Crews who pour walls, slabs and columns on small building sites need a portable electric drive for a concrete poker. It turns a flexible shaft, and the weight in the poker at the far end shakes the air out of wet concrete. One person carries the unit along the formwork, sets it on rough ground, fits the shaft with gloves on and without tools, and switches on. It is splashed with slurry, dragged by its hose and cord, and dropped now and then. It is never under water.

The supply is a 220 V, 50 Hz site socket whose earth can't be trusted, so the unit must be class II (double insulated). We expect to sell 8,000 a year.

The flexible shaft exists already. Its casing ends in a steel sleeve, 36 mm outside and 21 mm inside, with a groove 9 mm wide and 6 mm deep round it. The groove's middle is 19.5 mm behind the sleeve's end face. Inside, the core ends in a 10 mm hexagon, with its tip 27 to 31 mm behind that face; it slides as the hose bends.

| Need | Target or limit |
|---|---|
| Rated input | 2000 W |
| No-load speed at the flexible shaft | 4,000 to 5,200 r/min |
| Steady work | 3 N m at 2,800 r/min or more |
| Short spells in stiff concrete | 4.5 N m |
| Size without cord and shaft | 470 x 240 x 240 mm |
| Mass without flexible shaft | 7 kg |
| Lifting pull, wherever it is carried | 250 N, no lasting bend |
| Pull of the hose on its connection | 350 N |
| Hand force to release the shaft | 10 to 40 N |
| Pull on the mains cord | 100 N, no slip |
| Width of air openings | 6 mm |

**Design reasoning**

**What the numbers ask for**

The hard pair is 4.5 N m at a few thousand r/min within 7 kg. The other loads come from handling: 250 N on whatever is gripped, 350 N along the hose and 100 N on the cord. Class II means two barriers between every winding and anything a hand can touch.

**Torque within 7 kg**

1. *A universal motor with one gear stage.* A 50 Hz induction motor can't pass 3,000 r/min, so it would need gearing up and is heavy for its power. A universal motor coupled directly would have to make all 4.5 N m itself. My rotor is 54 mm across and 54 mm long, and the motor's two cores weigh about 1.7 kg. At the same loading, direct drive needs 4.2 times that iron, or over 7 kg before any copper.

2. *Gears of 9 and 38 teeth.* The ratio is 4.22, so 4.5 N m at the spindle is 1.07 N m at the armature. I estimate an armature idle of 19,300 r/min, which gives about 4,570 at the shaft. The teeth are module 0.8, helical at 12.5 degrees and 12 mm wide, in case-hardened 16MnCr5. At the wheel's 15.6 mm pitch radius, 4.5 N m is 289 N on the teeth. The end thrust is 289 x tan 12.5° = 64 N. The pinion is cut on the armature shaft and left-handed, so its thrust seats the armature against the front bearing.

3. *Bearings.* The spindle runs in a 6203 in the nose, held by a circlip against thrust, and a floating 608. The armature runs in a 6001 and a 6200, with a wave spring behind the latter. The 608 and 6001 share one bearing plate, which therefore fixes the gears' 19.26 mm centre distance.

**Two barriers without an earth**

4. *A nylon housing.* A metal housing would need an insulating lining round the field. Flame-retardant PA6-GF30 with 3 mm walls is barrier and structure at once. Slot paper and end insulators are the first barrier in the armature. A moulded sleeve, 1.5 mm thick between shaft and core, is the second. It runs 10 mm past the commutator for creepage.

5. *Mains parts.* The switch is rated 16 A and breaks both poles, and a 13 A thermal breaker sits in the brown core. A thermal cut-out on the upper field coil is in series with it. The cord is clamped between two ridges that squeeze it from 8 to 6.4 mm.

**Cooling through slurry and dust**

6. *Air from back to front.* The rear is farthest from the poker, so air enters there through two foam filters behind grilles with 3 mm slots. A 90 mm fan throws it out of four 64 x 4 mm slots in the bearing plate. The fan can't pass the 54.9 mm field bore, so it sits in front of the field. The baffle's eye narrows to 59.9 mm, which still lets the 54 mm rotor through at assembly.

**A connection for gloved hands**

7. *A spring pin in the sleeve's groove.* A union nut would need threads that slurry clogs. Instead an 8 mm pin enters the socket by 5.6 mm, and a 6 mm pull takes it 0.4 mm clear of the bore. The spring's rate is 70,000 x 0.9⁴ / (8 x 6.7³ x 8) = 2.39 N/mm. Compressed by 6.5 to 12.5 mm, it gives 15.5 to 30 N.

8. *Torque and pull kept apart.* The socket is 36.2 mm for the 36 mm sleeve. A separate coupler, 20 mm across, turns inside the sleeve with a 10.1 mm hexagon for the core. The pin holds only the casing. With 350 N at 6 mm from its collar, it bends at 2,100 / 50.3 = 42 MPa.

**Carrying, standing and falling**

9. *One tube cage.* A handle on top and feet below would leave the nylon housing to take the knocks. A cage is handle, stand and guard together, with about 48 mm between a rail and the motor's corner for a gloved hand. The tube is 22 x 1.2 mm steel. Where a block's 4.5 mm screw hole crosses it, its section modulus falls from 387 to about 280 mm³. If one block held 250 N at a 200 mm lever, the tube would see 50,000 / 280 = 179 MPa there, against 235 MPa at yield.

10. *Four clamping blocks.* Two sit on the gear case and two on the rear cover. The 66 mm bends leave just 40 mm of straight tube at each, which is the block's width. An M4 screw through the tube fixes each block; an M8 bolt holds it to the motor, with a steel spacer taking the clamping force off the nylon.

**Making 8,000 a year**

- Housing, rear cover, fan, baffle, blocks and small covers: injection moulded, with draft and cored bosses. The field seat and rear bearing pocket are bored in line.
- Gear case and bearing plate: die-cast A380, with 0.5 mm of stock on machined faces.
- Cage: two halves with four equal bends each, butt-welded inside the front blocks, drilled in a jig, polished and chromed.
- Core sheets: 216 a unit, or 1.7 million a year, so a progressive die. They are 0.5 mm DC01, coated and bonded.
- Shaft, wheel, spindle and coupler: turned; the teeth are hobbed, hardened and their seats ground.
- Plunger body, knob and pin: turned from bar and zinc plated.
- Bought: bearings, commutator, brushes and holders, wire, switch, breaker, thermal cut-out, capacitor, cord with plug, inserts and fasteners.

**Order of assembly**

1. Bond the rotor pack, mould the sleeve between it and the shaft, insulate, wind and varnish. Press on the fan, true the commutator, balance, then press on the bearings.
2. Bed the cut-out on the wound field and screw this into the housing from the front; add brush holders, baffle and wave spring.
3. Fit nose bearing, circlip, spindle, coupler and plunger to the gear case; add grease.
4. Put on the bearing plate and wind the pinion into mesh. Slide this head into the housing and drive four long screws.
5. Fit brushes and their covers, the capacitor and the wired rear cover.
6. Screw the blocks to the cage, slide it on from behind and bolt it down.
7. Test insulation, current and speed.

**Check against the brief**

| Target | Verdict |
|---|---|
| 2000 W input | To be tested; estimated at 11 A and 4.9 N m |
| No-load speed | To be tested; about 4,570 r/min |
| 3 N m at 2,800 r/min | To be tested; estimated 3,200 r/min |
| 4.5 N m spells | To be tested for heat |
| Size | Met as drawn, without the flap: 407 x 206 x 206 mm, cord guard included, against 470 x 240 x 240 mm |
| Mass | Met as drawn, without the flap: 6.0 kg against 7 kg |
| 250 N lift | To be tested; 179 MPa in the tube at a screw hole, welds and blocks not yet proved |
| 350 N hose pull | To be tested; 42 MPa in the pin, plunger thread not yet proved |
| Release force | Met with no pull on the hose: 15.5 to 30 N, within 10 to 40 N |
| 100 N cord pull | To be tested |
| Air openings | Met: 4 mm at most, against 6 mm |
| Class II | To be tested for insulation and creepage |
| Slurry splashes | Not shown; where water from filters and outlets runs inside has to be worked out, then the insulation tested wet |
| Drops | Not shown; nose and rear inserts are the doubts, see below |

**Trade-offs still to be proved**

- The armature idles at about four fifths of its estimated first critical speed, so balance matters. A run-up must confirm the estimate, or the shaft must be stiffened.
- DC01 loses more heat than silicon steel; the heat run will show whether it serves.
- The rear bearing sits directly in nylon. If the warm pocket creeps and lets the outer ring turn, it needs a metal sleeve.
- The rear M8 inserts have only 4.9 mm of plastic round their holes, and 3.4 mm round their heads. Their hold under the 250 N lift and in falls has to be worked out and tested; if it falls short, the bosses must grow.
- The nose stands 44 mm ahead of the cage, so a fall can land on it. Before release, either the cage must reach past it or drops must prove the casting and socket.

**A bare coupler and an armature that can overheat**

- With no shaft fitted, the coupler turns in an open socket and can catch a glove, so a safe mouth is missed. A spring-closed steel flap on the nose must cover the mouth whenever the hose is out. The coupler ends 2.5 mm inside the mouth, so the flap can only swing outward; and with one hand on the knob and the other on the hose, the sleeve itself has to lift it. Hinge and spring have to be worked out for that; fitting the shaft past it with gloves on has to be tried, and so has its closing after slurry and a fall on the nose.
- The breaker stops a stall but not a long mild overload: the armature may reach its temperature limit near 11.8 A, 1.2 A under the breaker's rating, and its insulation can then burn. A self-holding thermal cut-out, 20 x 9 x 5 mm, is therefore bedded in epoxy on the upper field coil's rear end turns. It must stop the motor first, and it stays open until the unit is switched off. Its temperature isn't set yet: it lies in the incoming air, and the heat run has to set it by the armature's temperature, which climbs faster than the field's, and still let spells at 4.5 N m through.

The model below has no flap yet; that, the cut-out's temperature and the open points above hold up its release.

design.py (build123d, millimetres) builds the pieces and their assembly, and ends with product, the parts list, where each made piece names the folder of its shop programs. Its other words: bodies: what moves as one, the first standing still; joins: how the copies of a body hold; joints: a tree, each at 0 in the pose drawn; holds_by: the pair that keeps a setting, or hand, or load; stops: copies that meet at the end of a range; couples: gears, screws, belts and cables; springs: their two ends; cables: drawn only; order: each copy with the way it comes from, and how far; show: about six seconds of the product at work; carries: the load of its use; yearly: how many are made in a year; spec: the ratings, loads, sizes and flows of such a product. Part 1 of 2:

FILE: design.py
"""Concrete vibrator drive unit, 220 V 2000 W: a geared universal motor in a tube cage.

Pieces of the motor are drawn with z along its axis toward the rear and y up.
Stations (..._Z) count from the joint between gear case and bearing plate.
"""
from math import acos, atan, cos, degrees, pi, radians, sin, tan

from build123d import *


# Cage and blocks
TUBE_D, TUBE_WALL, BEND_R = 22, 1.2, 66
CAGE_L, CAGE_HALF = 318, 86  # on the tube's centre line
WELD = 8  # the halves meet this far beside the front blocks' screws
BLOCK_W, BLOCK_FRONT, BLOCK_REAR, BLOCK_WALL = 40, -18, 51, 2.8  # from the tube's axis
CAP_H, CAP_KNEE, BASE_H = 17, 5, 17
CAP_SLOPE = [(CAP_KNEE, CAP_H), (BLOCK_REAR + 1, 9), (BLOCK_REAR + 1, CAP_H + 1)]
BASE_SLOPE = [(20, -BASE_H), (BLOCK_FRONT - 1, -14.5), (BLOCK_FRONT - 1, -BASE_H - 1)]
SPLIT = 0.2  # each half stops short of the split, so that its screw draws it onto the tube
SCREW_SEAT, SCREW_HOLE, NUT_AF = 13, 4.5, 7  # an M4 through cap, tube and base; head and nut lie as far from the tube's axis
TONGUE, WASHER_SEAT, POCKET_X, BOLT_X = -3, -0.5, 13, 37
SPACER = (9.5, 12, BASE_H + WASHER_SEAT)  # steel from washer to seat takes the M8 bolt's 10 N m off the nylon
PAD = CAGE_HALF - BASE_H  # block seats, from the motor's axis
JOINT_X = 54  # gear case joint behind the cage's front

# Helical gear stage: idling, about 19,000 r/min at the armature give 4,500 at the coupler
MODULE, HELIX, PINION_TEETH, WHEEL_TEETH, SHIFT, BACKLASH = 0.8, 12.5, 9, 38, 0.5, 0.06
PINION_TIP, WHEEL_TIP = 9.5, 31.8  # turned short, for a tip land of 0.34 and clear of the pinion's root
SHANK_D = 11  # between pinion and journal; it all but fills the plate's hole, which keeps the grease back
LEAD_CORRECTION = 0.07  # more helix on the pinion, for the slope of its shaft under load
OFFSET = MODULE * (PINION_TEETH + WHEEL_TEETH) / 2 / cos(radians(HELIX))  # spindle above armature
PINION_LEAD = pi * MODULE * PINION_TEETH / sin(radians(HELIX))
WHEEL_Z, WHEEL_W, WHEEL_BORE = -18, 12, 12
WHEEL_MID, PINION_Z, PINION_END = WHEEL_Z + WHEEL_W / 2, WHEEL_Z - 1, WHEEL_Z + WHEEL_W + 0.5
KEY_W, KEY_L, KEY_FLOOR, KEY_TOP, KEYWAY_W = 4, 10, 3.5, 7.8, 4.03  # DIN 6885

# Sealed ball bearings as bore, outside, width, and their stations
B6203, B608, B6001, B6200 = (17, 40, 12), (8, 22, 7), (12, 28, 8), (10, 30, 9)
B6203_Z, B608_Z, B6001_Z, B6200_Z = -63, -4.5, 5, 181
TIGHT = 0.004  # journals are ground to k5
CLIP_Z, CLIP_D, CLIP_W, GROOVE_W = B6203_Z + B6203[2], 42.5, 1.75, 1.85  # DIN 472: the nose bearing takes all end thrust
SEAT_END = CLIP_Z + 6
PILOT_FLOOR, PILOT_RELIEF = B608_Z + B608[2] + 0.5, 16  # the pilot bearing floats

# Gear case and bearing plate
HALF, CASE_HALF, CASE_WALL = 55, 53.5, 3.5  # half the width of the barrel-sided square
STOCK = 0.5  # on the machined faces of the die castings
MOUTH_Z, ROOT_Z, FLARE_Z, RIM_Z = -109, -53, -39, -27
MOUTH_D, ROOT_D = 46.5, 49
SOCKET_D, SOCKET_Z, THROAT_D = 36.2, -67, 33.5  # the 36 mm coupling of the flexible shaft slides in
REGISTER_D, REGISTER_L, PINION_ROOM = 46, 4, 15
SPIGOT_D = REGISTER_D - 0.04
CORNER, RECESS_Z = 41, -13  # the four long screws
PLUNGER_Z, PLUNGER_PAD, PLUNGER_THREAD = -86.5, 25, 14  # M14 x 1
LUG_Z, LUG_TAP = BOLT_X - JOINT_X, 16
PLATE_L, PLATE_FLOOR, LIP = 23, 4, 3
SLOT_L = 64  # air outlets, as deep as the floor
PINION_HOLE, RELIEF = 12, 0.5  # the relief keeps a seat's floor off the inner ring

# Housing, from its front face
HOUSING_L, WAIST, WAIST_HALF, FLANGE_HALF, WALL, SEAM = 194, 179, 48.6, 54, 3, 156
BAFFLE_END, FIELD_END, POCKET_START, BULKHEAD = 14, 100, 157, 169
EYE_D, EYE_L = 62, 8  # the baffle's funnel
BRUSH, HOLDER_D, HOLDER_END, HOLDER_FLANGE = 135, 20, 56, 2
HOLDER_SCREWS = [(10, 10), (-10, -10)]  # they set the brush square to the bars and keep it so
LID_MID, LID_W, LID_L, LID_Y, LID_H, LID_SCREW = 130, 32, 42, 52.2, 7.3, 116
CAPACITOR, CAPACITOR_Y = (26, 9, 17), 10  # clear of the switch's receptacles and the cord clamp
CAPACITOR_PLAY = 0.6  # in its pocket, where neutral-cure silicone beds it
LABEL_MID, LABEL_L, LABEL_H = 81, 56, 43

# Rear cover, from its front face
COVER_L, COVER_SCREW, KEY_TAB = 37, 31, 16
COVER_Z = PLATE_L + HOUSING_L
COVER_BOLT = CAGE_L - BOLT_X - JOINT_X - COVER_Z
INSERT, INSERT_HEAD, LID_INSERT = (8, 10.2, 12.7), (13, 1.5), (4, 5.6, 8.1)  # thread, hole, length; the M8's head
INSERT_BOSS, SEAT_WALL = 2 * COVER_BOLT, 2.2  # the boss is as long as the block's seat; thin walls meet it without a lump
FILTER, FILTER_X, FILTER_BOSS, GRILLE = (26, 40, 6), 30, 11, 2  # foam in outside pockets, on a slotted floor
GRILLE_Z = COVER_L - GRILLE
FILTER_GAP = 0.6  # air spreads under the grille's bars, and its gate mark stands free
FILTER_Z = GRILLE_Z - FILTER_GAP - FILTER[2]
SWITCH_Y, BREAKER_Y, GUARD_Y, GUARD_D, CORD_D = -13, -38, 36, 14, 8
GUARD_END = WALL + 5.5 * CORD_D
SWITCH_BODY, BREAKER_BODY, BREAKER_DEPTH = (18, 30), (29, 14), 40
CLAMP_Y, CLAMP_END, CLAMP_PITCH = 17, 5, 18  # the cord bends from guard to clamp on 3 diameters

# Motor
SHEET, SHEETS = 0.5, 108
STACK = SHEET * SHEETS
STACK_Z = PLATE_L + FIELD_END - STACK
ROTOR_D, AIR_GAP, ROTOR_SLOTS = 54, 0.45, 12
SLOT_FLOOR, SLOT_TOP, SLOT_WIDTHS = 16.5, 25, (4.4, 8.6, 2.4)  # at floor, top and mouth
PAPER, WEDGE, STAND_OFF = 0.25, 0.5, 2  # basic insulation; the paper runs past the iron by the stand-off
FIELD_D, FIELD_SCREW, FIELD_HOLE, FIELD_EAR = 90, 40, 4.6, 7.5  # the ears give the yoke back its section
FIELD_SEAT = FIELD_D + 0.06
NECK_W, HORN_R, YOKE_R, POLE_ARC, END_TURN = 30, 30.5, 37.5, 124, 17
CUTOUT, CUTOUT_Y = (20, 9, 5), 34  # on the upper coil's rear end turns, 3 clear of the brush holder
SHAFT_D, ROTOR_BORE, NOTCH_D = 16, 19, 2.4  # the shaft's first critical speed is about 24,000 r/min
NOTCH = (ROTOR_BORE / 2, 180 / ROTOR_SLOTS)  # under a tooth; the sleeve keys into it
FAN_Z, FAN_D, FAN_H, FAN_HUB, FAN_DISC, FAN_BLADES = 16, 90, 17, 14, 2.5, 13
FAN_BORE = SHAFT_D - 0.08
SLEEVE_D, SLEEVE_Z, SLEEVE_END = 22, FAN_Z + FAN_HUB, B6200_Z - 2  # ends 10 past the bars, for 8 of creepage
COMMUTATOR_Z, COMMUTATOR_D, COMMUTATOR_BORE, COMMUTATOR_L = 145, 32, 19, 24
CARBON, CARBON_END, HOLDER_CAP = (7.2, 12.7), 35, 50  # ends from the motor's axis
GUIDE, GUIDE_START = (9, 14.5), COMMUTATOR_D / 2 + 2
BRUSH_SPRING = dict(wire=0.45, outer=6.5, active_coils=18, free_length=52, fitted_length=HOLDER_CAP - CARBON_END)

# Coupler and plunger; the plunger's z counts outward from its pad
COUPLER_D, COUPLER_L, COUPLER_SINK, DRIVE_AF, DRIVE_L = 20, 43.5, 13.8, 10.1, 15
SPINDLE_THREAD, SPINDLE_TIP, COUPLER_HOLE, COUPLER_TAP = 12, -83, 10.2, 24
HEX_AF, HEX_H, KNOB_D, SKIRT_D, KNOB_END = 19, 6, 24, 17.5, 25.5
STUB, BARREL_END, BARREL_D = -6.5, 21.5, 14
PIN_D, PIN_TIP, COLLAR_D, COLLAR_END, STEM_D, STROKE = 8, -12.5, 10, 1.5, 5, 6
SPRING_BORE, SPRING_END = 8.5, 19.5
PIN_SPRING = dict(wire=0.9, outer=7.6, active_coils=8, free_length=24.5, fitted_length=SPRING_END - COLLAR_END)

CUT = Mode.SUBTRACT


def polar(r, angle):
    return r * cos(radians(angle)), r * sin(radians(angle))


def turned(*profile):
    """A round body about z through (diameter, z) points."""
    with BuildPart() as p:
        with BuildSketch(Plane.XZ):
            Polygon(*[(d / 2, z) for d, z in profile], align=None)
        revolve(axis=Axis.Z)
    return p.part


def solid_of(profile):
    """The same, closed to the axis at both ends."""
    return turned((0, profile[0][1]), *profile, (0, profile[-1][1]))


def post(d, z0, z1, draft=0, mode=Mode.ADD):
    """A boss or hole, d across at z0, that narrows toward z1 by its draft."""
    add(solid_of([(d, z0), (d - 2 * abs(z1 - z0) * tan(radians(draft)), z1)]), mode=mode)


def pad(w, h, z0, z1, draft=0, r=0, mode=Mode.ADD):
    """A block or pocket, w by h at z0 with corners r, that narrows toward z1 by its draft."""
    less = 2 * abs(z1 - z0) * tan(radians(draft))
    with BuildPart() as p:
        for z, k in ((z0, 0), (z1, less)):
            with BuildSketch(Plane.XY.offset(z)):
                RectangleRounded(w - k, h - k, r) if r else Rectangle(w - k, h - k)
        loft(ruled=True)
    add(p.part, mode=mode)


def outline(half, z, y=0, swell=(1.09, 1.13)):
    """The motor's section: a barrel-sided square with a bead at each corner."""
    crease, corner = (half * k for k in swell)
    with BuildLine(Plane((0, y, z))) as line:
        for a in range(0, 360, 90):
            ThreePointArc(polar(crease, a - 37), polar(half, a), polar(crease, a + 37))
            ThreePointArc(polar(crease, a + 37), polar(corner, a + 45), polar(crease, a + 53))
    return Wire(line.line.edges())


def barrel(*rows, smooth=False):
    """A body through outlines, each a row of (half width, z)."""
    return Solid.make_loft([outline(*row) for row in rows], ruled=not smooth)


def housing_half(z):
    return HALF - (HALF - WAIST_HALF) * z / WAIST


def corners(at):
    return GridLocations(2 * at, 2 * at, 2, 2)


def top_and_bottom(z):
    """Places at z whose own z points up and down, away from the motor's axis."""
    return [Rot(0, 0, turn) * Pos(0, 0, z) * Rot(-90, 0, 0) for turn in (0, 180)]


def gear(count, shift, tip_d):
    """Involute teeth of 20 degrees, as cut square to the axis."""
    slant = cos(radians(HELIX))
    angle, pitch = atan(tan(radians(20)) / slant), MODULE * count / 2 / slant
    base, root, tip = pitch * cos(angle), pitch + MODULE * (shift - 1.25), tip_d / 2
    thick = (pi / 2 + 2 * shift * tan(radians(20)) - BACKLASH / MODULE) / count + tan(angle) - angle
    flank = [(r, degrees(thick - tan(acos(base / r)) + acos(base / r))) for r in (base, (2 * base + tip) / 3, tip)]
    with BuildSketch() as tooth:
        with BuildLine():
            for side in (1, -1):
                ThreePointArc(*[polar(r, side * a) for r, a in flank])
            ThreePointArc(polar(tip, flank[2][1]), (tip, 0), polar(tip, -flank[2][1]))
            Polyline(polar(base, flank[0][1]), (0, 0), polar(base, -flank[0][1]))
        make_face()
    with BuildSketch() as s:
        Circle(root)
        with PolarLocations(0, count):
            add(tooth.sketch)
    return s.sketch


def helical(section, count, hand, z0, z1):
    """A gear's section wound from z0 to z1; it stands as drawn at the middle of the mesh."""
    twist = hand * 360 / PINION_LEAD * PINION_TEETH / count
    start = Pos(0, 0, z0) * Rot(0, 0, twist * (z0 - WHEEL_MID)) * section.face()
    return Solid.extrude_linear_with_rotation(start, (0, 0, z0), (0, 0, z1 - z0), twist * (z1 - z0))


CAGE_HOLES = [Pos(0, -CAGE_HALF, 0) * Rot(90, 0, 0), Pos(CAGE_L, 0, CAGE_HALF)]


def make_cage_half():
    w = CAGE_HALF
    with BuildPart() as p:
        with BuildLine():
            FilletPolyline((0, -w, -WELD), (0, -w, w), (CAGE_L, -w, w), (CAGE_L, w, w), (0, w, w), (0, w, WELD), radius=BEND_R)
        with BuildSketch(Plane((0, -w, -WELD))):
            Circle(TUBE_D / 2)
            Circle(TUBE_D / 2 - TUBE_WALL, mode=CUT)
        sweep()
        with Locations(*CAGE_HOLES):
            post(SCREW_HOLE, -TUBE_D, TUBE_D, 0, CUT)
    return p.part


def block_half(side, slope, inset=0):
    """One half of a block from the split outward; slope is the wedge cut off its back."""
    with BuildPart() as p:
        with Locations(((BLOCK_FRONT + BLOCK_REAR) / 2, 0)):
            pad(BLOCK_REAR - BLOCK_FRONT - 2 * inset, BLOCK_W - 2 * inset, side * SPLIT, side * ((CAP_H if side > 0 else BASE_H) - inset), 1)
        with BuildSketch(Plane.XZ):
            Polygon(*[(x, z - side * inset) for x, z in slope], align=None)
        extrude(amount=BLOCK_W, both=True, mode=CUT)
        knee = [e for e in p.edges().filter_by(Axis.Y) if abs(e.center().X - slope[0][0]) < 1]
        fillet([e for e in p.edges() if side * e.center().Z > 1 and e not in knee], 4 - inset)
    return p.part


def tube_seat():
    d, end = TUBE_D - 0.06, BLOCK_W / 2
    add(solid_of([(d + 3, -end), (d, 1.5 - end), (d, end - 1.5), (d + 3, end)]), rotation=(90, 0, 0), mode=CUT)


def make_block_cap():
    inner = BLOCK_W - 2 * BLOCK_WALL
    with BuildPart() as p:
        add(block_half(1, CAP_SLOPE))
        with Locations(((BLOCK_FRONT + POCKET_X) / 2, 0)):
            pad(POCKET_X - BLOCK_FRONT - 2 * BLOCK_WALL, inner, 0, CAP_H - 3.5, 1, 1.5, CUT)
        post(13, CAP_H - 2, 5, 1)
        with Locations(((POCKET_X + BLOCK_REAR - BLOCK_WALL) / 2, 0)):  # tongue in the base
            pad(BLOCK_REAR - BLOCK_WALL - POCKET_X - 0.4, inner - 0.4, 1, TONGUE, 1, 1.5)
        with Locations((POCKET_X + 25, 0)):
            pad(50, 31, 1.5, CAP_H + 1, -1, 1, CUT)
        with Locations((BOLT_X, 0)):
            post(18, WASHER_SEAT, 2, -2, CUT)
            post(SPACER[1] + 0.3, TONGUE, 2, 0, CUT)
        post(8, SCREW_SEAT, CAP_H, -1, CUT)
        post(SCREW_HOLE, 0, CAP_H, 0, CUT)
        tube_seat()
    return p.part


def make_block_base():
    with BuildPart() as room:  # ribbed hollow
        add(block_half(-1, BASE_SLOPE, BLOCK_WALL))
        post(15, -6, -BASE_H, -1, CUT)
        with Locations((BOLT_X, 0)):
            post(SPACER[1] + 5.5, TONGUE, -BASE_H, -1, CUT)
            pad(2, 50, TONGUE, -BASE_H, -0.7, mode=CUT)
        with Locations((15, 0)):
            pad(2, 50, TONGUE, -BASE_H, -0.7, mode=CUT)
        with GridLocations(0, 14, 1, 2):
            pad(70, 2, TONGUE - 2 * SPLIT, -BASE_H, -0.7, mode=CUT)
    with BuildPart() as p:
        add(block_half(-1, BASE_SLOPE))
        add(room.part, mode=CUT)
        with Locations((BOLT_X, 0)):
            post(SPACER[1], -BASE_H, 0, 0, CUT)
        with BuildSketch(Plane.XY.offset(-SCREW_SEAT)):  # nut pocket
            RegularPolygon(NUT_AF / 2 + 0.1, 6, major_radius=False)
        extrude(amount=SCREW_SEAT - BASE_H, mode=CUT)
        post(SCREW_HOLE, 0, -BASE_H, 0, CUT)
        tube_seat()
    return p.part


def case_body(inset=0):
    """The gear case behind its nose, with the side lugs and corner recesses; inset gives its inside."""
    circle, rim = (1.01, 1.01), (CASE_HALF - 1 - inset, RIM_Z + 0.9 * inset)
    with BuildPart() as p:
        add(barrel((ROOT_D / 2 - 1.2 - inset, ROOT_Z + inset / 2, OFFSET, circle), (34 - inset, FLARE_Z + 0.7 * inset, 12.5, circle), rim, smooth=True))
        add(barrel(rim, (CASE_HALF - inset, STOCK)))
        for z, less in ((RIM_Z + 1.5 + inset, inset + 1), (STOCK, inset)):
            with BuildSketch(Plane.XY.offset(z)):
                side = [(PAD - less * inset / CASE_WALL, BLOCK_W / 2 - less), (42, 31 - less)]
                side += [(-x, y) for x, y in side[::-1]]
                Polygon(*side, *[(x, -y) for x, y in side[::-1]], align=None)
        loft(ruled=True)
        with corners(CORNER + 14):
            pad(40 + 2 * inset, 40 + 2 * inset, RECESS_Z + inset, ROOT_Z, -2, 6 + inset, CUT)
    return p.part


LUG_PLACES = [Pos(0, 0, LUG_Z) * Rot(0, turn, 0) for turn in (90, -90)]
PLUNGER_PLACE = Pos(0, OFFSET, PLUNGER_Z) * Rot(0, -90, 0)


def gear_case_casting():
    with BuildPart() as room:  # gear room, bosses and ribs
        add(case_body(CASE_WALL))
        with Locations((0, OFFSET)):
            post(REGISTER_D + 6, STOCK, ROOT_Z, -1, CUT)
        post(PINION_ROOM + 6, STOCK, ROOT_Z, -1, CUT)
        with corners(CORNER + 4):
            pad(19, 19, STOCK, RECESS_Z, -2, 5.5, CUT)
        with GridLocations(2 * PAD, 0, 2, 1):
            pad(2 * LUG_TAP, 14, LUG_Z + 7.5, ROOT_Z, -2, 2, CUT)
        with Locations((0, -30)):
            pad(2, 60, -6, ROOT_Z, -1.5, mode=CUT)
    with BuildPart() as p:
        add(case_body())
        with corners(CORNER):
            post(8.8, STOCK, RECESS_Z, 1)
        with Locations((0, OFFSET)):
            add(solid_of([(MOUTH_D - 1.5, MOUTH_Z), (MOUTH_D, MOUTH_Z + 0.8), (ROOT_D + 0.8, FLARE_Z)]))
        for z, w in ((MOUTH_Z + 6, 27.5), (FLARE_Z, 29.5)):  # plunger pad
            with BuildSketch(Plane((10 - PLUNGER_PAD, OFFSET, z))):
                RectangleRounded(20, w, 4)
        loft(ruled=True)
        add(room.part, mode=CUT)
        post(PINION_ROOM, STOCK, FLARE_Z - 3, 2, CUT)
        with Locations((0, OFFSET)):
            add(solid_of([(SOCKET_D - 0.4, MOUTH_Z), (SOCKET_D - 2, SOCKET_Z - STOCK), (THROAT_D, SOCKET_Z - STOCK),
                          (THROAT_D + 0.5, B6203_Z + STOCK), (B6203[1] - 1.6, B6203_Z + STOCK), (B6203[1] - 0.5, SEAT_END),
                          (B6203[1] + 2, SEAT_END + 1.5), (REGISTER_D - 0.6, STOCK)]), mode=CUT)
        with corners(CORNER):
            post(5, STOCK, RECESS_Z, 1.7, CUT)
        with Locations(*LUG_PLACES):
            post(6.2, PAD, PAD - 12, 2, CUT)
        with Locations(PLUNGER_PLACE):
            post(PLUNGER_THREAD - 2, PLUNGER_PAD, SOCKET_D / 2 + 2, 3, CUT)
    return p.part


def make_gear_case():
    with BuildPart() as p:
        add(gear_case_casting())
        post(3 * PAD, 0, STOCK + 1, 0, CUT)
        with Locations((0, OFFSET)):
            add(solid_of([(SOCKET_D + 0.8, MOUTH_Z), (SOCKET_D, MOUTH_Z + 0.4), (SOCKET_D, SOCKET_Z)]), mode=CUT)
            post(B6203[1], B6203_Z, 0, 0, CUT)
            post(CLIP_D, CLIP_Z, CLIP_Z + GROOVE_W, 0, CUT)
            post(REGISTER_D, 0, -REGISTER_L - 1, 0, CUT)
        with Locations(*LUG_PLACES):
            post(8, PAD, PAD - LUG_TAP - 3, 0, CUT)  # M8
        with Locations(PLUNGER_PLACE):
            post(PLUNGER_THREAD, PLUNGER_PAD, 10, 0, CUT)
    return p.part

def bearing_plate_casting():
    lip, inner, hub_end = HALF - WALL - 0.1, HALF - WALL - 2.3, B6001_Z + B6001[2]
    with BuildPart() as room:
        add(barrel((inner - 0.7, PLATE_FLOOR), (inner + 0.1, PLATE_L + LIP + 1)))
        with corners(CORNER):
            post(11.5, PLATE_FLOOR, PLATE_L, 2, CUT)
    with BuildPart() as vents:
        for w, h in ((SLOT_L, 3 * HALF), (3 * HALF, SLOT_L)):
            pad(w, h, PLATE_FLOOR, -1, -4)
        add(barrel((43.5, -1), (44, PLATE_FLOOR + 1)), mode=CUT)
    with BuildPart() as p:
        add(barrel((lip + 0.1, PLATE_L - 3), (lip - 0.1, PLATE_L + LIP)))
        with corners(CORNER + 4):
            pad(19.5, 19.5, PLATE_L - 3, PLATE_L + LIP, -3, 5.5, CUT)
        add(barrel((HALF - 0.4, -STOCK), (HALF, PLATE_L)))
        add(room.part, mode=CUT)
        add(vents.part, mode=CUT)
        post(B6001[1] + 8, PLATE_FLOOR, hub_end, 3)  # bearing seats and spigot
        with Locations((0, OFFSET)):
            add(turned((REGISTER_D + 1.2, 0), (REGISTER_D + 0.6, -REGISTER_L), (REGISTER_D - 4.4, -REGISTER_L), (REGISTER_D - 5, 0)))
        post(PINION_ROOM, 0, -REGISTER_L, -3, CUT)
        with Locations((0, OFFSET)):
            post(B608[1] + 6, PLATE_FLOOR, PILOT_FLOOR + 3.5, 10)
            post(B608[1] + 5, 0, B608_Z, 3)
            post(B608[1] - 0.6, B608_Z, PILOT_FLOOR - STOCK, 3, CUT)
        post(B6001[1] - 0.6, hub_end, B6001_Z + STOCK, 3, CUT)
        with corners(CORNER):
            post(4.2, -STOCK, PLATE_L, -1.1, CUT)
    return p.part


def make_bearing_plate():
    with BuildPart() as p:
        add(bearing_plate_casting())
        with Locations((0, OFFSET)):
            add(turned((SPIGOT_D, 0), (3 * HALF, 0), (3 * HALF, B608_Z), (SPIGOT_D, B608_Z)), mode=CUT)
            post(B608[1], B608_Z, PILOT_FLOOR, 0, CUT)
            post(PILOT_RELIEF, B608_Z, PILOT_FLOOR + RELIEF, 0, CUT)
        post(B6001[1], B6001_Z, PLATE_L, 0, CUT)
        post(B6001[1] - 6, B6001_Z - RELIEF, PLATE_L, 0, CUT)
        post(PINION_HOLE, B608_Z, PLATE_L, 0, CUT)
    return p.part

def housing_moulding():
    back = BULKHEAD + WALL
    with BuildPart() as room:  # field seat, bosses and bearing pocket
        add(barrel((HALF - WALL, 0), (housing_half(BULKHEAD) - WALL, BULKHEAD)))
        with PolarLocations(FIELD_D / 2 + 5, 8, 22.5):
            pad(14, 1.6, BAFFLE_END, BULKHEAD, -0.5, mode=CUT)
        with corners(CORNER + 4):
            pad(15.1, 15.1, 0, BULKHEAD, -0.5, 3.55, CUT)
        with GridLocations(2 * FIELD_SCREW, 0, 2, 1):
            post(8.4, FIELD_END, BULKHEAD, -0.5, CUT)
        with GridLocations(2 * FIELD_SCREW + 14, 0, 2, 1):
            pad(8, 1.6, FIELD_END, BULKHEAD, -0.5, mode=CUT)
        add(solid_of([(FIELD_D + 9, 0), (FIELD_D + 0.7, BAFFLE_END + 6), (FIELD_D - 0.9, FIELD_END)]))
        add(turned((B6200[1] - 0.7, BULKHEAD), (B6200[1] - 0.4, POCKET_START), (B6200[1] + 7, POCKET_START), (B6200[1] + 8, BULKHEAD)), mode=CUT)
    with BuildPart() as p:
        add(barrel((HALF, 0), (WAIST_HALF, WAIST)))
        add(barrel(*[(housing_half(SEAM) + 0.2, SEAM + z) for z in (-0.3, 0.3)]))
        add(barrel((WAIST_HALF, WAIST), (WAIST_HALF + 1.5, WAIST + 7), (FLANGE_HALF, HOUSING_L - 3), smooth=True))
        add(barrel((FLANGE_HALF, HOUSING_L - 3), (FLANGE_HALF, HOUSING_L)))
        add(barrel((FLANGE_HALF - WALL - 0.2, HOUSING_L), (FLANGE_HALF - WALL - 0.3, HOUSING_L + LIP)))
        with Locations((0.2 + WALL / 2 - FLANGE_HALF, 0)):  # key for the rear cover
            pad(WALL - 0.6, KEY_TAB, HOUSING_L, HOUSING_L + 2, 3)
        with Locations(*top_and_bottom(LID_MID)):
            pad(LID_W, LID_L, LID_Y, LID_Y - 6, -2, 2)
        with Locations(*top_and_bottom(LID_SCREW)):
            post(7, LID_Y + LID_H - 4, LID_Y - 4, -2)
        add(room.part, mode=CUT)
        add(barrel((WAIST_HALF - 3.1, back), (WAIST_HALF - 2.9, WAIST + 5), (FLANGE_HALF - 5.1, HOUSING_L - 3), (FLANGE_HALF - 5, HOUSING_L + LIP)), mode=CUT)
        with corners(COVER_SCREW):
            post(9, back, HOUSING_L, 0.7)
            post(3.6, HOUSING_L, back + 1, 0.5, CUT)
        with Locations((0, CAPACITOR_Y)):
            w, h = (size + CAPACITOR_PLAY for size in CAPACITOR[:2])
            pad(w + 4, h + 4, back, back + 6, 1)
            pad(w, h, back, back + 6, -1, mode=CUT)
        with PolarLocations(29, 8, 22.5):
            post(15.5, BULKHEAD, back, -1, CUT)
        with corners(CORNER):
            post(3, 0, 34, 0.5, CUT)
        with GridLocations(2 * FIELD_SCREW, 0, 2, 1):
            post(3.6, FIELD_END, FIELD_END + 19, 0.5, CUT)
            post(5.5, back, FIELD_END + 19, 0.5, CUT)
        with Locations(*top_and_bottom(BRUSH)):
            post(HOLDER_D + 0.1, 44, LID_Y, -0.5, CUT)
            with Locations(*HOLDER_SCREWS):
                post(2.4, LID_Y, 44, 0, CUT)
        with Locations(*top_and_bottom(LID_SCREW)):
            post(2.4, LID_Y + LID_H, 44, 0, CUT)
    return p.part


def make_housing():
    with BuildPart() as p:
        add(housing_moulding())
        post(B6200[1], POCKET_START, BULKHEAD, 0, CUT)
        post(FIELD_SEAT, 0, FIELD_END, 0, CUT)
    return p.part


def make_brush_cover():
    with BuildPart() as p:
        pad(LID_W, LID_L, 0, LID_H, 5, 2)
        fillet(p.edges().group_by(Axis.Z)[-1], 0.8)
        pad(LID_W - 4, LID_L - 4, 0, LID_H - 2, 3, 1, CUT)
        with Locations((0, LID_MID - LID_SCREW)):
            post(9, LID_H - 1, LID_H - 4, 2)
            post(6.2, LID_H, LID_H - 1.5, 2, CUT)
            post(3.2, LID_H, 0, 0, CUT)
    return p.part


def air_slots(z0, z1):
    """Eight slots through a filter's floor or grille."""
    with BuildPart() as p:
        with BuildSketch(Plane.XY.offset(z0)):
            with GridLocations(0, 4.8, 1, 8):
                SlotOverall(FILTER[0] - 3, 3)
            Circle(FILTER_BOSS / 2 + 1, mode=CUT)
        extrude(amount=z1 - z0)
    add(p.part, mode=CUT)


FILTER_PLACES = [Pos(x, 0) for x in (-FILTER_X, FILTER_X)]


def make_rear_cover():
    floor = COVER_L - WALL
    with BuildPart() as room:
        add(barrel((FLANGE_HALF - WALL, 0), (FLANGE_HALF - WALL - 0.8, floor)))
        fillet(room.edges().group_by(Axis.Z)[-1], 2)
    with BuildPart() as hollows:  # on both sides of an insert's boss
        pad(BLOCK_W - 2 * WALL, 2 * (COVER_BOLT - SEAT_WALL), PAD, FLANGE_HALF - 0.5, 1, 1)
        post(INSERT_BOSS, PAD, FLANGE_HALF - 1, -1, CUT)
    with BuildPart() as p:
        add(barrel((FLANGE_HALF, 0), (FLANGE_HALF - 0.8, COVER_L)))
        fillet(p.edges().group_by(Axis.Z)[-1], 5)
        for z, w in ((0, BLOCK_W), (2 * COVER_BOLT, BLOCK_W - 1)):  # block seats
            with BuildSketch(Plane.XY.offset(z)):
                Rectangle(w, 2 * PAD)
        loft(ruled=True)
        add(room.part, mode=CUT)
        with Locations(*top_and_bottom(COVER_BOLT)):
            add(hollows.part, mode=CUT)
            post(INSERT[1], PAD, FLANGE_HALF, 0, CUT)
            post(INSERT_HEAD[0] + 0.2, PAD, PAD - INSERT_HEAD[1], 0, CUT)
        with Locations((-FLANGE_HALF, 0)):
            pad(10, KEY_TAB + 0.6, 0, 2.3, 3, mode=CUT)
        with corners(COVER_SCREW):  # the end wall and all on it
            post(13, 0, floor, -1)
            post(9, WALL, COVER_L, -1, CUT)
            post(4.6, 0, WALL, 0, CUT)
        with Locations(*FILTER_PLACES):
            pad(FILTER[0] + 5, FILTER[1] + 5, floor, FILTER_Z - 2.5, 1, 3)
            pad(*FILTER[:2], FILTER_Z, COVER_L, -1, 1, CUT)
            pad(FILTER[0] + 2.3, FILTER[1] + 2.3, GRILLE_Z, COVER_L, -2, 2, CUT)
            post(FILTER_BOSS, FILTER_Z, GRILLE_Z, 1)
            post(FILTER_BOSS, FILTER_Z, FILTER_Z - 5.5, 1)
            post(LID_INSERT[1], GRILLE_Z, GRILLE_Z - LID_INSERT[2] - 1, 0, CUT)
            air_slots(FILTER_Z - 2.5, FILTER_Z)
        with BuildSketch(Plane.XY.offset(floor)):
            with Locations((0, SWITCH_Y)):
                Circle(6.15)
            with Locations((0, BREAKER_Y)):
                Circle(5.65)
            with Locations((0, GUARD_Y)):
                Circle(GUARD_D / 2)
        extrude(amount=WALL, mode=CUT)
        with Locations((0, SWITCH_Y)), GridLocations(SWITCH_BODY[0] + 2.2, 0, 2, 1):  # ribs keep switch and breaker from turning
            pad(1.6, 22, floor, floor - 3, 1)
        with Locations((0, BREAKER_Y)), GridLocations(0, BREAKER_BODY[1] + 2.2, 1, 2):
            pad(22, 1.6, floor, floor - 3, 1)
        with Locations((0, CLAMP_Y)):
            pad(CLAMP_PITCH, 2.5, floor, CLAMP_END + CORD_D, 0.7)
            with GridLocations(CLAMP_PITCH, 0, 2, 1):
                post(7.4, floor, CLAMP_END, 0.6)
                post(3, CLAMP_END, floor, 0.5, CUT)
    return p.part


def make_cord_clamp():
    with BuildPart() as p:
        pad(CLAMP_PITCH + 9, 9, 0, 3.5, 2, 4)
        pad(8, 2.5, 3.5, 5.1, 10)
        with GridLocations(CLAMP_PITCH, 0, 2, 1):
            post(3.8, 0, 3.5, -1, CUT)
    return p.part


def make_cord_guard():
    with BuildPart() as p:
        add(turned((CORD_D, -2.5), (GUARD_D + 5, -2.5), (GUARD_D + 5, 0), (GUARD_D + 0.4, 0), (GUARD_D + 0.4, WALL),
                   (GUARD_D + 2, WALL), (CORD_D + 3, GUARD_END), (CORD_D, GUARD_END)))
    return p.part


def make_filter():
    with BuildPart() as p:
        with BuildSketch():
            RectangleRounded(*FILTER[:2], 1)
            Circle(FILTER_BOSS / 2, mode=CUT)
        extrude(amount=FILTER[2])
    return p.part


def make_filter_grille():
    with BuildPart() as p:
        pad(FILTER[0] + 2, FILTER[1] + 2, 0, GRILLE, 1, 2)
        air_slots(0, GRILLE)
        post(SCREW_HOLE, 0, GRILLE, 0, CUT)
    return p.part


def make_baffle():
    half = housing_half(BAFFLE_END) - WALL - 0.2
    with BuildPart() as p:
        add(barrel((half + 0.25, LIP), (half, BAFFLE_END)))
        add(barrel((half - 1.75, LIP), (half - 2, BAFFLE_END - 2)), mode=CUT)
        post(EYE_D + 4, BAFFLE_END, BAFFLE_END + EYE_L, 8)
        post(EYE_D, BAFFLE_END - 2, BAFFLE_END + EYE_L, 6, CUT)
        with corners(CORNER + 4):
            pad(16, 16, LIP, BAFFLE_END, -1, 4, CUT)
    return p.part


def make_fan():
    with BuildPart() as p:
        post(FAN_D, 0, FAN_DISC)
        post(SHAFT_D + 7, 0, FAN_HUB, 1)
        with PolarLocations(FAN_D / 2 - 11, FAN_BLADES):
            pad(21, 2, 2, FAN_H, 1)
        with PolarLocations(FAN_D / 4, FAN_BLADES):  # ribs tie the blades to the hub, so that they don't dish the disc at speed
            pad(FAN_D / 2 - 20, 2, 2, FAN_HUB, 1)
        fillet([e for e in p.edges() if abs(e.center().Z - FAN_DISC) < 0.01 and 5 < e.length < FAN_D], 1)
        post(FAN_BORE, 0, FAN_HUB, 0, CUT)
    return p.part


def shaft_profile(stock=0):
    """Armature shaft as (diameter, z), with stock on the diameter of its journals."""
    tip, shoulder, end = PINION_TIP, B6001_Z + B6001[2], B6200_Z + B6200[2] - 0.5
    front, rear = B6001[0] + TIGHT + stock, B6200[0] + TIGHT + stock
    return [(tip - 1, PINION_Z), (tip, PINION_Z + 0.5), (tip, PINION_END + 0.5), (SHANK_D, PINION_END + 2),
            (SHANK_D, B6001_Z - 0.5), (front, B6001_Z + 0.5), (front, shoulder),
            (SHAFT_D - 1, shoulder), (SHAFT_D, shoulder + 1.5), (SHAFT_D, B6200_Z), (rear, B6200_Z), (rear, end - 0.5), (rear - 1, end)]


def make_armature_shaft():
    """The pinion is left-handed, so that its load draws the armature onto the fan bearing's shoulder."""
    with BuildPart() as gaps:  # the hob runs out over 6 of the 10 of plain shank behind them; drawn square
        post(SHAFT_D, PINION_Z, PINION_END)
        add(helical(gear(PINION_TEETH, SHIFT, PINION_TIP + 0.2), PINION_TEETH, -1, PINION_Z - 0.5, PINION_END + 0.5), mode=CUT)
    with BuildPart() as p:
        add(solid_of(shaft_profile()))
        add(gaps.part, mode=CUT)
    return p.part


def rotor_core():
    with BuildSketch() as s:
        Circle(ROTOR_D / 2)
        Circle(ROTOR_BORE / 2, mode=CUT)
        with Locations(polar(*NOTCH)):
            Circle(NOTCH_D / 2, mode=CUT)
    return s.sketch


def make_sleeve():  # second insulation, moulded between shaft and core; its ends stop fan and commutator
    seat = COMMUTATOR_BORE - 0.04
    with BuildPart() as p:
        add(turned((SHAFT_D, SLEEVE_Z), (seat, SLEEVE_Z), (SLEEVE_D, SLEEVE_Z + 2), (SLEEVE_D, COMMUTATOR_Z),
                   (seat, COMMUTATOR_Z), (seat, SLEEVE_END - 1), (seat - 0.6, SLEEVE_END), (SHAFT_D, SLEEVE_END)))
        with BuildSketch(Plane.XY.offset(STACK_Z)):
            add(rotor_core())
        extrude(amount=STACK, mode=CUT)
    return p.part


def slot(inset=0, top=SLOT_TOP):
    """Corners of an armature slot, or of the room inside its paper."""
    width = lambda x: SLOT_WIDTHS[0] + (SLOT_WIDTHS[1] - SLOT_WIDTHS[0]) * (x - SLOT_FLOOR) / (SLOT_TOP - SLOT_FLOOR) - 2 * inset
    floor = SLOT_FLOOR + inset
    return [(top, width(top) / 2), (floor, width(floor) / 2), (floor, -width(floor) / 2), (top, -width(top) / 2)]


ROTOR_SLOT = [*slot(), *[(x, side * SLOT_WIDTHS[2] / 2) for x, side in ((SLOT_TOP, -1), (ROTOR_D / 2 + 1, -1), (ROTOR_D / 2 + 1, 1), (SLOT_TOP, 1))]]
LINED = STACK + 2 * STAND_OFF


def make_armature_lamination(thickness=SHEET):
    with BuildPart() as p:
        with BuildSketch():
            add(rotor_core())
            with PolarLocations(0, ROTOR_SLOTS):
                Polygon(*ROTOR_SLOT, align=None, mode=CUT)
        extrude(amount=thickness)
    return p.part


def make_end_insulator():  # keeps the end turns off the core
    with BuildPart() as p:
        add(make_armature_lamination(STAND_OFF))
        post(SLEEVE_D + 0.2, 0, STAND_OFF, 0, CUT)
    return p.part


def make_slot_liner():
    with BuildPart() as p:
        with BuildSketch(Plane.XY.offset(-STAND_OFF)):
            Polygon(*slot(), align=None)
            Polygon(*slot(PAPER), align=None, mode=CUT)
        extrude(amount=LINED)
    return p.part


def make_slot_wedge():
    with BuildPart() as p:
        with Locations((SLOT_TOP - WEDGE / 2, 0)):
            pad(WEDGE, 2 * slot(PAPER, SLOT_TOP - WEDGE)[0][1], -STAND_OFF, STACK + STAND_OFF)
    return p.part


def pole_fans(arc=POLE_ARC):
    """The two sectors that the poles cover."""
    for side in (90, 270):
        Polygon((0, 0), polar(2 * FIELD_D, side - arc / 2), polar(2 * FIELD_D, side + arc / 2), align=None)


def field_windows():
    with BuildSketch() as poles:
        pole_fans()
        Circle(HORN_R, mode=Mode.INTERSECT)
        Rectangle(NECK_W, FIELD_D)
    with BuildSketch() as s:
        Circle(YOKE_R)
        add(poles.sketch, mode=CUT)
        with GridLocations(2 * FIELD_SCREW, 0, 2, 1):
            Circle(FIELD_EAR, mode=CUT)
    return s.sketch


def make_field_lamination():
    with BuildPart() as p:
        with BuildSketch():
            Circle(FIELD_D / 2)
            Circle(ROTOR_D / 2 + AIR_GAP, mode=CUT)
            add(field_windows(), mode=CUT)
            with GridLocations(2 * FIELD_SCREW, 0, 2, 1):
                Circle(FIELD_HOLE / 2, mode=CUT)
        extrude(amount=SHEET)
    return p.part


def make_armature_winding():  # 64 conductors a slot, as one solid
    reach, riser, rear = SLOT_TOP - WEDGE, COMMUTATOR_Z - STACK_Z, STACK + STAND_OFF
    eye, head = SLEEVE_D + 1, 2 * reach - 0.5
    with BuildPart() as p:
        with BuildSketch(Plane.XY.offset(-STAND_OFF)):
            with PolarLocations(0, ROTOR_SLOTS):
                Polygon(*slot(PAPER, reach), align=None)
        extrude(amount=LINED)
        add(turned((eye, -STAND_OFF), (head, -STAND_OFF), (head, -10), (36, -END_TURN), (eye, -END_TURN)))
        add(turned((eye, rear), (head, rear), (head, STACK + 10), (COMMUTATOR_D, riser), (eye, riser)))
    return p.part


def coil_room(inset, arc):
    """The band between a pole's horns and the yoke."""
    with BuildSketch() as s:
        pole_fans(arc)
        Circle(YOKE_R - inset, mode=Mode.INTERSECT)
        Circle(HORN_R + inset, mode=CUT)
        split(bisect_by=Plane.ZX)
    return s.sketch


def make_field_coil():  # 86 turns as one solid
    with BuildPart() as p:
        with BuildSketch(Plane.XY.offset(-END_TURN)):
            add(coil_room(PAPER, POLE_ARC))
        extrude(amount=STACK + 2 * END_TURN)
        pad(NECK_W + 2 * PAPER, FIELD_D, -STAND_OFF, STACK + STAND_OFF, mode=CUT)
    return p.part


def make_cutout():
    with BuildPart() as p:
        pad(*CUTOUT[:2], 0, CUTOUT[2], r=1)
    return p.part


def make_field_liner():
    with BuildSketch() as inside:
        add(coil_room(PAPER, POLE_ARC + 20))
        split(bisect_by=Plane.YZ.offset(NECK_W / 2 + PAPER))
    with BuildPart() as p:
        with BuildSketch(Plane.XY.offset(-STAND_OFF)):
            add(coil_room(0, POLE_ARC + 8))
            split(bisect_by=Plane.YZ.offset(NECK_W / 2))
            add(inside.sketch, mode=CUT)
        extrude(amount=LINED)
    return p.part


def make_commutator():
    bore, d = COMMUTATOR_BORE, COMMUTATOR_D
    with BuildPart() as p:
        add(turned((bore, 0), (d + 3, 0), (d + 3, 2), (d, 2), (d, COMMUTATOR_L), (bore, COMMUTATOR_L)))
        with PolarLocations(d / 2 + 0.5, 2 * ROTOR_SLOTS, 7.5):
            pad(3, 0.5, 0, COMMUTATOR_L, mode=CUT)
    return p.part


def make_brush_holder():
    with BuildPart() as p:
        post(HOLDER_D, GUIDE_START + 10, HOLDER_END)
        pad(HOLDER_D + 6, HOLDER_D + 6, LID_Y, LID_Y + HOLDER_FLANGE, r=3)
        with Locations(*HOLDER_SCREWS):
            post(3.1, LID_Y, HOLDER_END, 0, CUT)
        pad(*GUIDE, GUIDE_START, HOLDER_CAP, mode=CUT)
        post(16, HOLDER_CAP, HOLDER_END, 0, CUT)
    return p.part


def make_brush_guide():  # the holder's brass tube; the lead clips on its bare end
    with BuildPart() as p:
        pad(*GUIDE, GUIDE_START, HOLDER_CAP)
        pad(CARBON[0] + 0.1, CARBON[1] + 0.1, GUIDE_START, HOLDER_CAP, mode=CUT)
    return p.part


def make_brush_cap():
    with BuildPart() as p:
        post(16, 0, 7)
        pad(12, 1.5, 5, 7, mode=CUT)
    return p.part


def make_brush():
    with BuildPart() as p:
        pad(*CARBON, 10, CARBON_END)
        Cylinder(COMMUTATOR_D / 2, 20, rotation=(90, 0, 0), mode=CUT)
    return p.part


def make_ring(bore, d, length):
    with BuildPart() as p:
        post(d, 0, length)
        post(bore, 0, length, 0, CUT)
    return p.part


def make_insert(size, head=None):  # as melted in: the knurl that is sunk in the plastic is left off
    m, hole, length = size
    with BuildPart() as p:
        post(hole + 0.08, 0, -length)
        if head:
            post(head[0], 0, -head[1])
        post(m, 0, -length, 0, CUT)
    return p.part


def make_circlip():
    with BuildPart() as p:
        add(make_ring(CLIP_D - 7.5, CLIP_D, CLIP_W))
        with Locations((0, CLIP_D / 2)):
            pad(10, 12, 0, CLIP_W, mode=CUT)
    return p.part


def make_spring(size):
    return make_ring(size["outer"] - 2 * size["wire"], size["outer"], size["fitted_length"])


def make_bearing(bore, d, width):
    """Inner and outer ring."""
    race = bore + 0.32 * (d - bore)
    return make_ring(bore, race, width), make_ring(race + 0.4, d, width)

def make_floating_bearing(bore, d, width):
    """The same with its ball track, which takes the wave spring's push on the sliding outer ring."""
    inner, outer = make_bearing(bore, d, width)
    middle, r = Pos(0, 0, width / 2), inner.bounding_box().max.X
    return inner - middle * Torus(r, 1.25), outer + middle * Torus(r, 1.2)


def spindle_profile(stock=0):
    """Spindle as (diameter, z), with stock on the diameter of its ground seats."""
    front, seat, rear = B6203[0] + TIGHT + stock, WHEEL_BORE + 0.02 + stock, B608[0] + TIGHT + stock
    neck, collar, hub, end = B6203_Z + 0.5, CLIP_Z, WHEEL_Z + WHEEL_W, B608_Z + B608[2]
    m = SPINDLE_THREAD
    return [(m - 2.4, SPINDLE_TIP), (m, SPINDLE_TIP + 1.2), (m, neck - 3.5), (m - 2.6, neck - 3.5), (m - 2.6, neck),
            (front - 1, neck), (front, neck + 0.5), (front, collar), (21, collar), (21, collar + 4), (16, collar + 6.5), (16, WHEEL_Z),
            (seat, WHEEL_Z), (seat, hub - 3), (WHEEL_BORE - 0.2, hub - 2.5), (WHEEL_BORE - 0.2, B608_Z),
            (rear, B608_Z), (rear, end - 0.5), (rear - 1, end)]


def make_key():
    with BuildPart() as p:
        with BuildSketch(Plane.YZ.offset(KEY_FLOOR)):
            SlotOverall(KEY_L, KEY_W, rotation=90)
        extrude(amount=KEY_W)
    return p.part


def make_spindle():
    with BuildPart() as p:
        add(solid_of(spindle_profile()))
        with Locations((0, 0, WHEEL_MID)):
            add(make_key(), mode=CUT)
    return p.part


def make_gear_wheel():
    with BuildPart() as p:
        with Locations((0, 0, -WHEEL_Z)):
            add(helical(gear(WHEEL_TEETH, -SHIFT, WHEEL_TIP), WHEEL_TEETH, 1, WHEEL_Z, WHEEL_Z + WHEEL_W))
        post(WHEEL_BORE, 0, WHEEL_W, 0, CUT)
        with Locations((KEY_TOP / 2, 0)):
            pad(KEY_TOP, KEYWAY_W, 0, WHEEL_W, mode=CUT)
    return p.part


def make_coupler():
    d, end, m = COUPLER_D, COUPLER_L, SPINDLE_THREAD
    with BuildPart() as p:
        add(turned((COUPLER_SINK, 0), (d - 1.2, 0), (d, 0.6), (d, end), (m, end), (m, end - COUPLER_TAP),
                   (COUPLER_HOLE, end - COUPLER_TAP), (COUPLER_HOLE, (COUPLER_SINK - COUPLER_HOLE) / 2)))
        with BuildSketch():  # the 10 mm hexagon of the flexible core slides in it, with 0.08 of play after plating
            RegularPolygon(DRIVE_AF / 2, 6, major_radius=False)
        extrude(amount=DRIVE_L, mode=CUT)
    return p.part

STUB_PROFILE = [(PLUNGER_THREAD - 1.4, STUB), (PLUNGER_THREAD, STUB + 0.7), (PLUNGER_THREAD, -1.5), (PLUNGER_THREAD - 1.4, -1.5), (PLUNGER_THREAD - 1.4, 0)]
BARREL_PROFILE = [(BARREL_D, HEX_H), (BARREL_D, BARREL_END - 0.5), (BARREL_D - 1, BARREL_END)]


def make_plunger_body():
    step = COLLAR_END + STROKE
    with BuildPart() as p:
        with BuildSketch():
            RegularPolygon(HEX_AF / 2, 6, major_radius=False)
        extrude(amount=HEX_H)
        add(turned((HEX_AF - 0.4, HEX_H), (HEX_AF + 4, HEX_H - 1.3), (HEX_AF + 4, HEX_H)), mode=CUT)
        add(solid_of(STUB_PROFILE))
        add(solid_of(BARREL_PROFILE))
        post(COLLAR_D, STUB, step, 0, CUT)
        post(SPRING_BORE, step, SPRING_END, 0, CUT)
        post(STEM_D, SPRING_END, BARREL_END, 0, CUT)
    return p.part


PIN_PROFILE = [(PIN_D - 2, PIN_TIP), (PIN_D, PIN_TIP + 1), (PIN_D, STUB + 1), (COLLAR_D - 0.1, STUB + 1),
               (COLLAR_D - 0.1, COLLAR_END), (STEM_D - 0.1, COLLAR_END), (STEM_D - 0.1, BARREL_END)]
PIN_TAP, PIN_DRILL = 7.5, 9.5


def make_lock_pin():
    with BuildPart() as p:
        add(solid_of(PIN_PROFILE))
        post(3, BARREL_END, BARREL_END - PIN_TAP, 0, CUT)  # M3
        post(2.5, BARREL_END, BARREL_END - PIN_DRILL, 0, CUT)
    return p.part


KNOB_BORE, KNOB_HOLE, KNOB_SINK = 14.25, 3.4, 6.8
KNOB_PROFILE = [(SKIRT_D, HEX_H + 0.5), (SKIRT_D, KNOB_END - 3), (KNOB_D - 0.8, KNOB_END - 3), (KNOB_D, KNOB_END - 2.6),
                (KNOB_D, KNOB_END - 1.2), (KNOB_D - 1, KNOB_END - 0.7), (10, KNOB_END)]


def make_knob():
    with BuildPart() as p:
        add(solid_of(KNOB_PROFILE))
        post(KNOB_BORE, HEX_H, BARREL_END, 0, CUT)
        with Locations((0, 0, KNOB_END)):
            CounterSinkHole(KNOB_HOLE / 2, KNOB_SINK / 2, counter_sink_angle=90)
    return p.part


def make_tapping_screw(d, length):
    head, high = 1.9 * d, 0.8 * d
    with BuildPart() as p:
        add(solid_of([(0.2 * d, -length), (d, 0.8 * d - length), (d, 0), (head, 0), (head, 0.6 * high), (0.65 * head, high)]))
        for w, h in ((d, 0.2 * d), (0.2 * d, d)):
            pad(w, h, high, 0.4 * high, mode=CUT)
    return p.part


def make_knob_screw():
    with BuildPart() as p:
        add(solid_of([(3, -8), (3, -1.86), (6.72, 0)]))
        with BuildSketch():
            RegularPolygon(1, 6, major_radius=False)
        extrude(amount=-1.5, mode=CUT)
    return p.part


def make_button_screw(length):  # M4
    with BuildPart() as p:
        add(solid_of([(3.1, -length), (4, 0.5 - length), (4, 0), (7.6, 0), (7.6, 0.35), (6.4, 1.2), (3.4, 2.2)]))
        with BuildSketch(Plane.XY.offset(2.2)):
            RegularPolygon(1.25, 6, major_radius=False)
        extrude(amount=-1.5, mode=CUT)
    return p.part


def make_hexagon(af, height, bore=0, shank=0):
    """An M8 bolt, or a nut."""
    with BuildPart() as p:
        with BuildSketch():
            RegularPolygon(af / 2, 6, major_radius=False)
        extrude(amount=height)
        add(turned((af - 0.4, height), (af + 4, height - 1.3), (af + 4, height)), mode=CUT)
        if shank:
            post(8, 0, -shank)
            post(af - 2.5, height, height - 0.3, 45, CUT)
        else:
            post(bore, 0, height, 0, CUT)
    return p.part


PIVOT, THROW, SWITCH_DEPTH = 7, 24, 28  # from the inside of the cover's end wall


def make_switch():
    with BuildPart() as p:
        pad(*SWITCH_BODY, 0, 6 - SWITCH_DEPTH)
        with GridLocations(10, 20, 2, 2):
            pad(6.3, 0.8, 6 - SWITCH_DEPTH, -SWITCH_DEPTH)
        post(12, 0, PIVOT + 3)
        with Locations((0, 0, PIVOT)):
            Sphere(3.05, mode=CUT)
            post(3.2, 0, 4, -THROW / 2, CUT)
    return p.part


def make_toggle():
    with BuildPart() as p:
        Sphere(3)
        add(solid_of([(3, 0), (3, 6), (4, 16), (3, 17)]))
    return p.part


def make_breaker():
    with BuildPart() as p:
        pad(*BREAKER_BODY, 0, 8 - BREAKER_DEPTH)
        with GridLocations(14, 0, 2, 1):
            pad(0.8, 6.3, 8 - BREAKER_DEPTH, -BREAKER_DEPTH)
        post(11, 0, 10)
        post(6, 10, 14)
    return p.part


def make_capacitor():
    with BuildPart() as p:
        pad(*CAPACITOR[:2], 0, CAPACITOR[2])
        with GridLocations(22.5, 0, 2, 1):
            post(0.8, CAPACITOR[2], CAPACITOR[2] + 3)
    return p.part


def make_plug():  # CEE 7/17
    with BuildPart() as p:
        add(solid_of([(11, 0), (14, 20), (30, 32), (36, 36), (36, 54)]))
        with GridLocations(19, 0, 2, 1):
            post(4.8, 54, 73)
    return p.part


def make_label():
    ends = LABEL_MID - LABEL_L / 2, LABEL_MID + LABEL_L / 2
    with BuildPart() as p:
        add(barrel(*[(housing_half(z) + 0.25, z) for z in ends]))
        add(barrel((HALF + 0.02, 0), (WAIST_HALF + 0.02, WAIST)), mode=CUT)
        with Locations((-HALF, 0)):
            pad(30, LABEL_H, 0, WAIST, mode=Mode.INTERSECT)
    return p.part


# The unit stands on the front of its lower rails and on the lower rear block.
TILT = 1.38
STAND = Pos(0, 0, (CAGE_HALF + CAP_H) * cos(radians(TILT)) - (CAGE_L - CAP_KNEE) * sin(radians(TILT))) * Rot(0, -TILT, 0)
MOTOR = STAND * Pos(JOINT_X, 0, 0) * Plane.YZ.location
SPINDLE = MOTOR * Pos(0, OFFSET, 0)
MESH = Rot(0, 0, -90)  # a tooth of the wheel in a gap of the pinion
PLUNGER = SPINDLE * Pos(-PLUNGER_PAD, 0, PLUNGER_Z) * Rot(0, -90, 0)
HOUSING = MOTOR * Pos(0, 0, PLATE_L)
COVER = MOTOR * Pos(0, 0, COVER_Z)
END_WALL = COVER * Pos(0, 0, COVER_L - WALL)
SWITCH = END_WALL * Pos(0, SWITCH_Y, 0)
BREAKER = END_WALL * Pos(0, BREAKER_Y, 0)
CLAMP = COVER * Pos(0, CLAMP_Y, CLAMP_END - 3.5)
BRUSHES = [HOUSING * place for place in top_and_bottom(BRUSH)]
BLOCKS = [*[STAND * Rot(turn, 0, 0) * Pos(0, 0, CAGE_HALF) for turn in (90, -90)],
          *[STAND * Rot(turn, 0, 0) * Pos(CAGE_L, 0, CAGE_HALF) * Rot(0, 0, 180) for turn in (0, 180)]]
PLUG = Pos(230, 135, 18) * Rot(0, -90, 0)
FLIP = Rot(180, 0, 0)

if __name__ == "__main__":
    cage, base, cap, lid = make_cage_half(), make_block_base(), make_block_cap(), make_brush_cover()
    bolt, washer, spacer = make_hexagon(13, 5.3, shank=30), make_ring(8.4, 16, 1.6), make_ring(*SPACER)
    block_screw, block_nut, insert = make_button_screw(30), make_hexagon(NUT_AF, 3.2, bore=4), make_insert(INSERT, INSERT_HEAD)
    air_filter, grille, grille_screw, grille_insert = make_filter(), make_filter_grille(), make_button_screw(8), make_insert(LID_INSERT)
    liner, wedge, end_insulator, field_liner = make_slot_liner(), make_slot_wedge(), make_end_insulator(), make_field_liner()
    rotor_sheet, field_sheet, coil = make_armature_lamination(), make_field_lamination(), make_field_coil()
    holder, guide, brush_cap = make_brush_holder(), make_brush_guide(), make_brush_cap()
    brush, brush_spring = make_brush(), make_spring(BRUSH_SPRING)
    b6203, b608, b6001, b6200 = make_bearing(*B6203), make_bearing(*B608), make_bearing(*B6001), make_floating_bearing(*B6200)
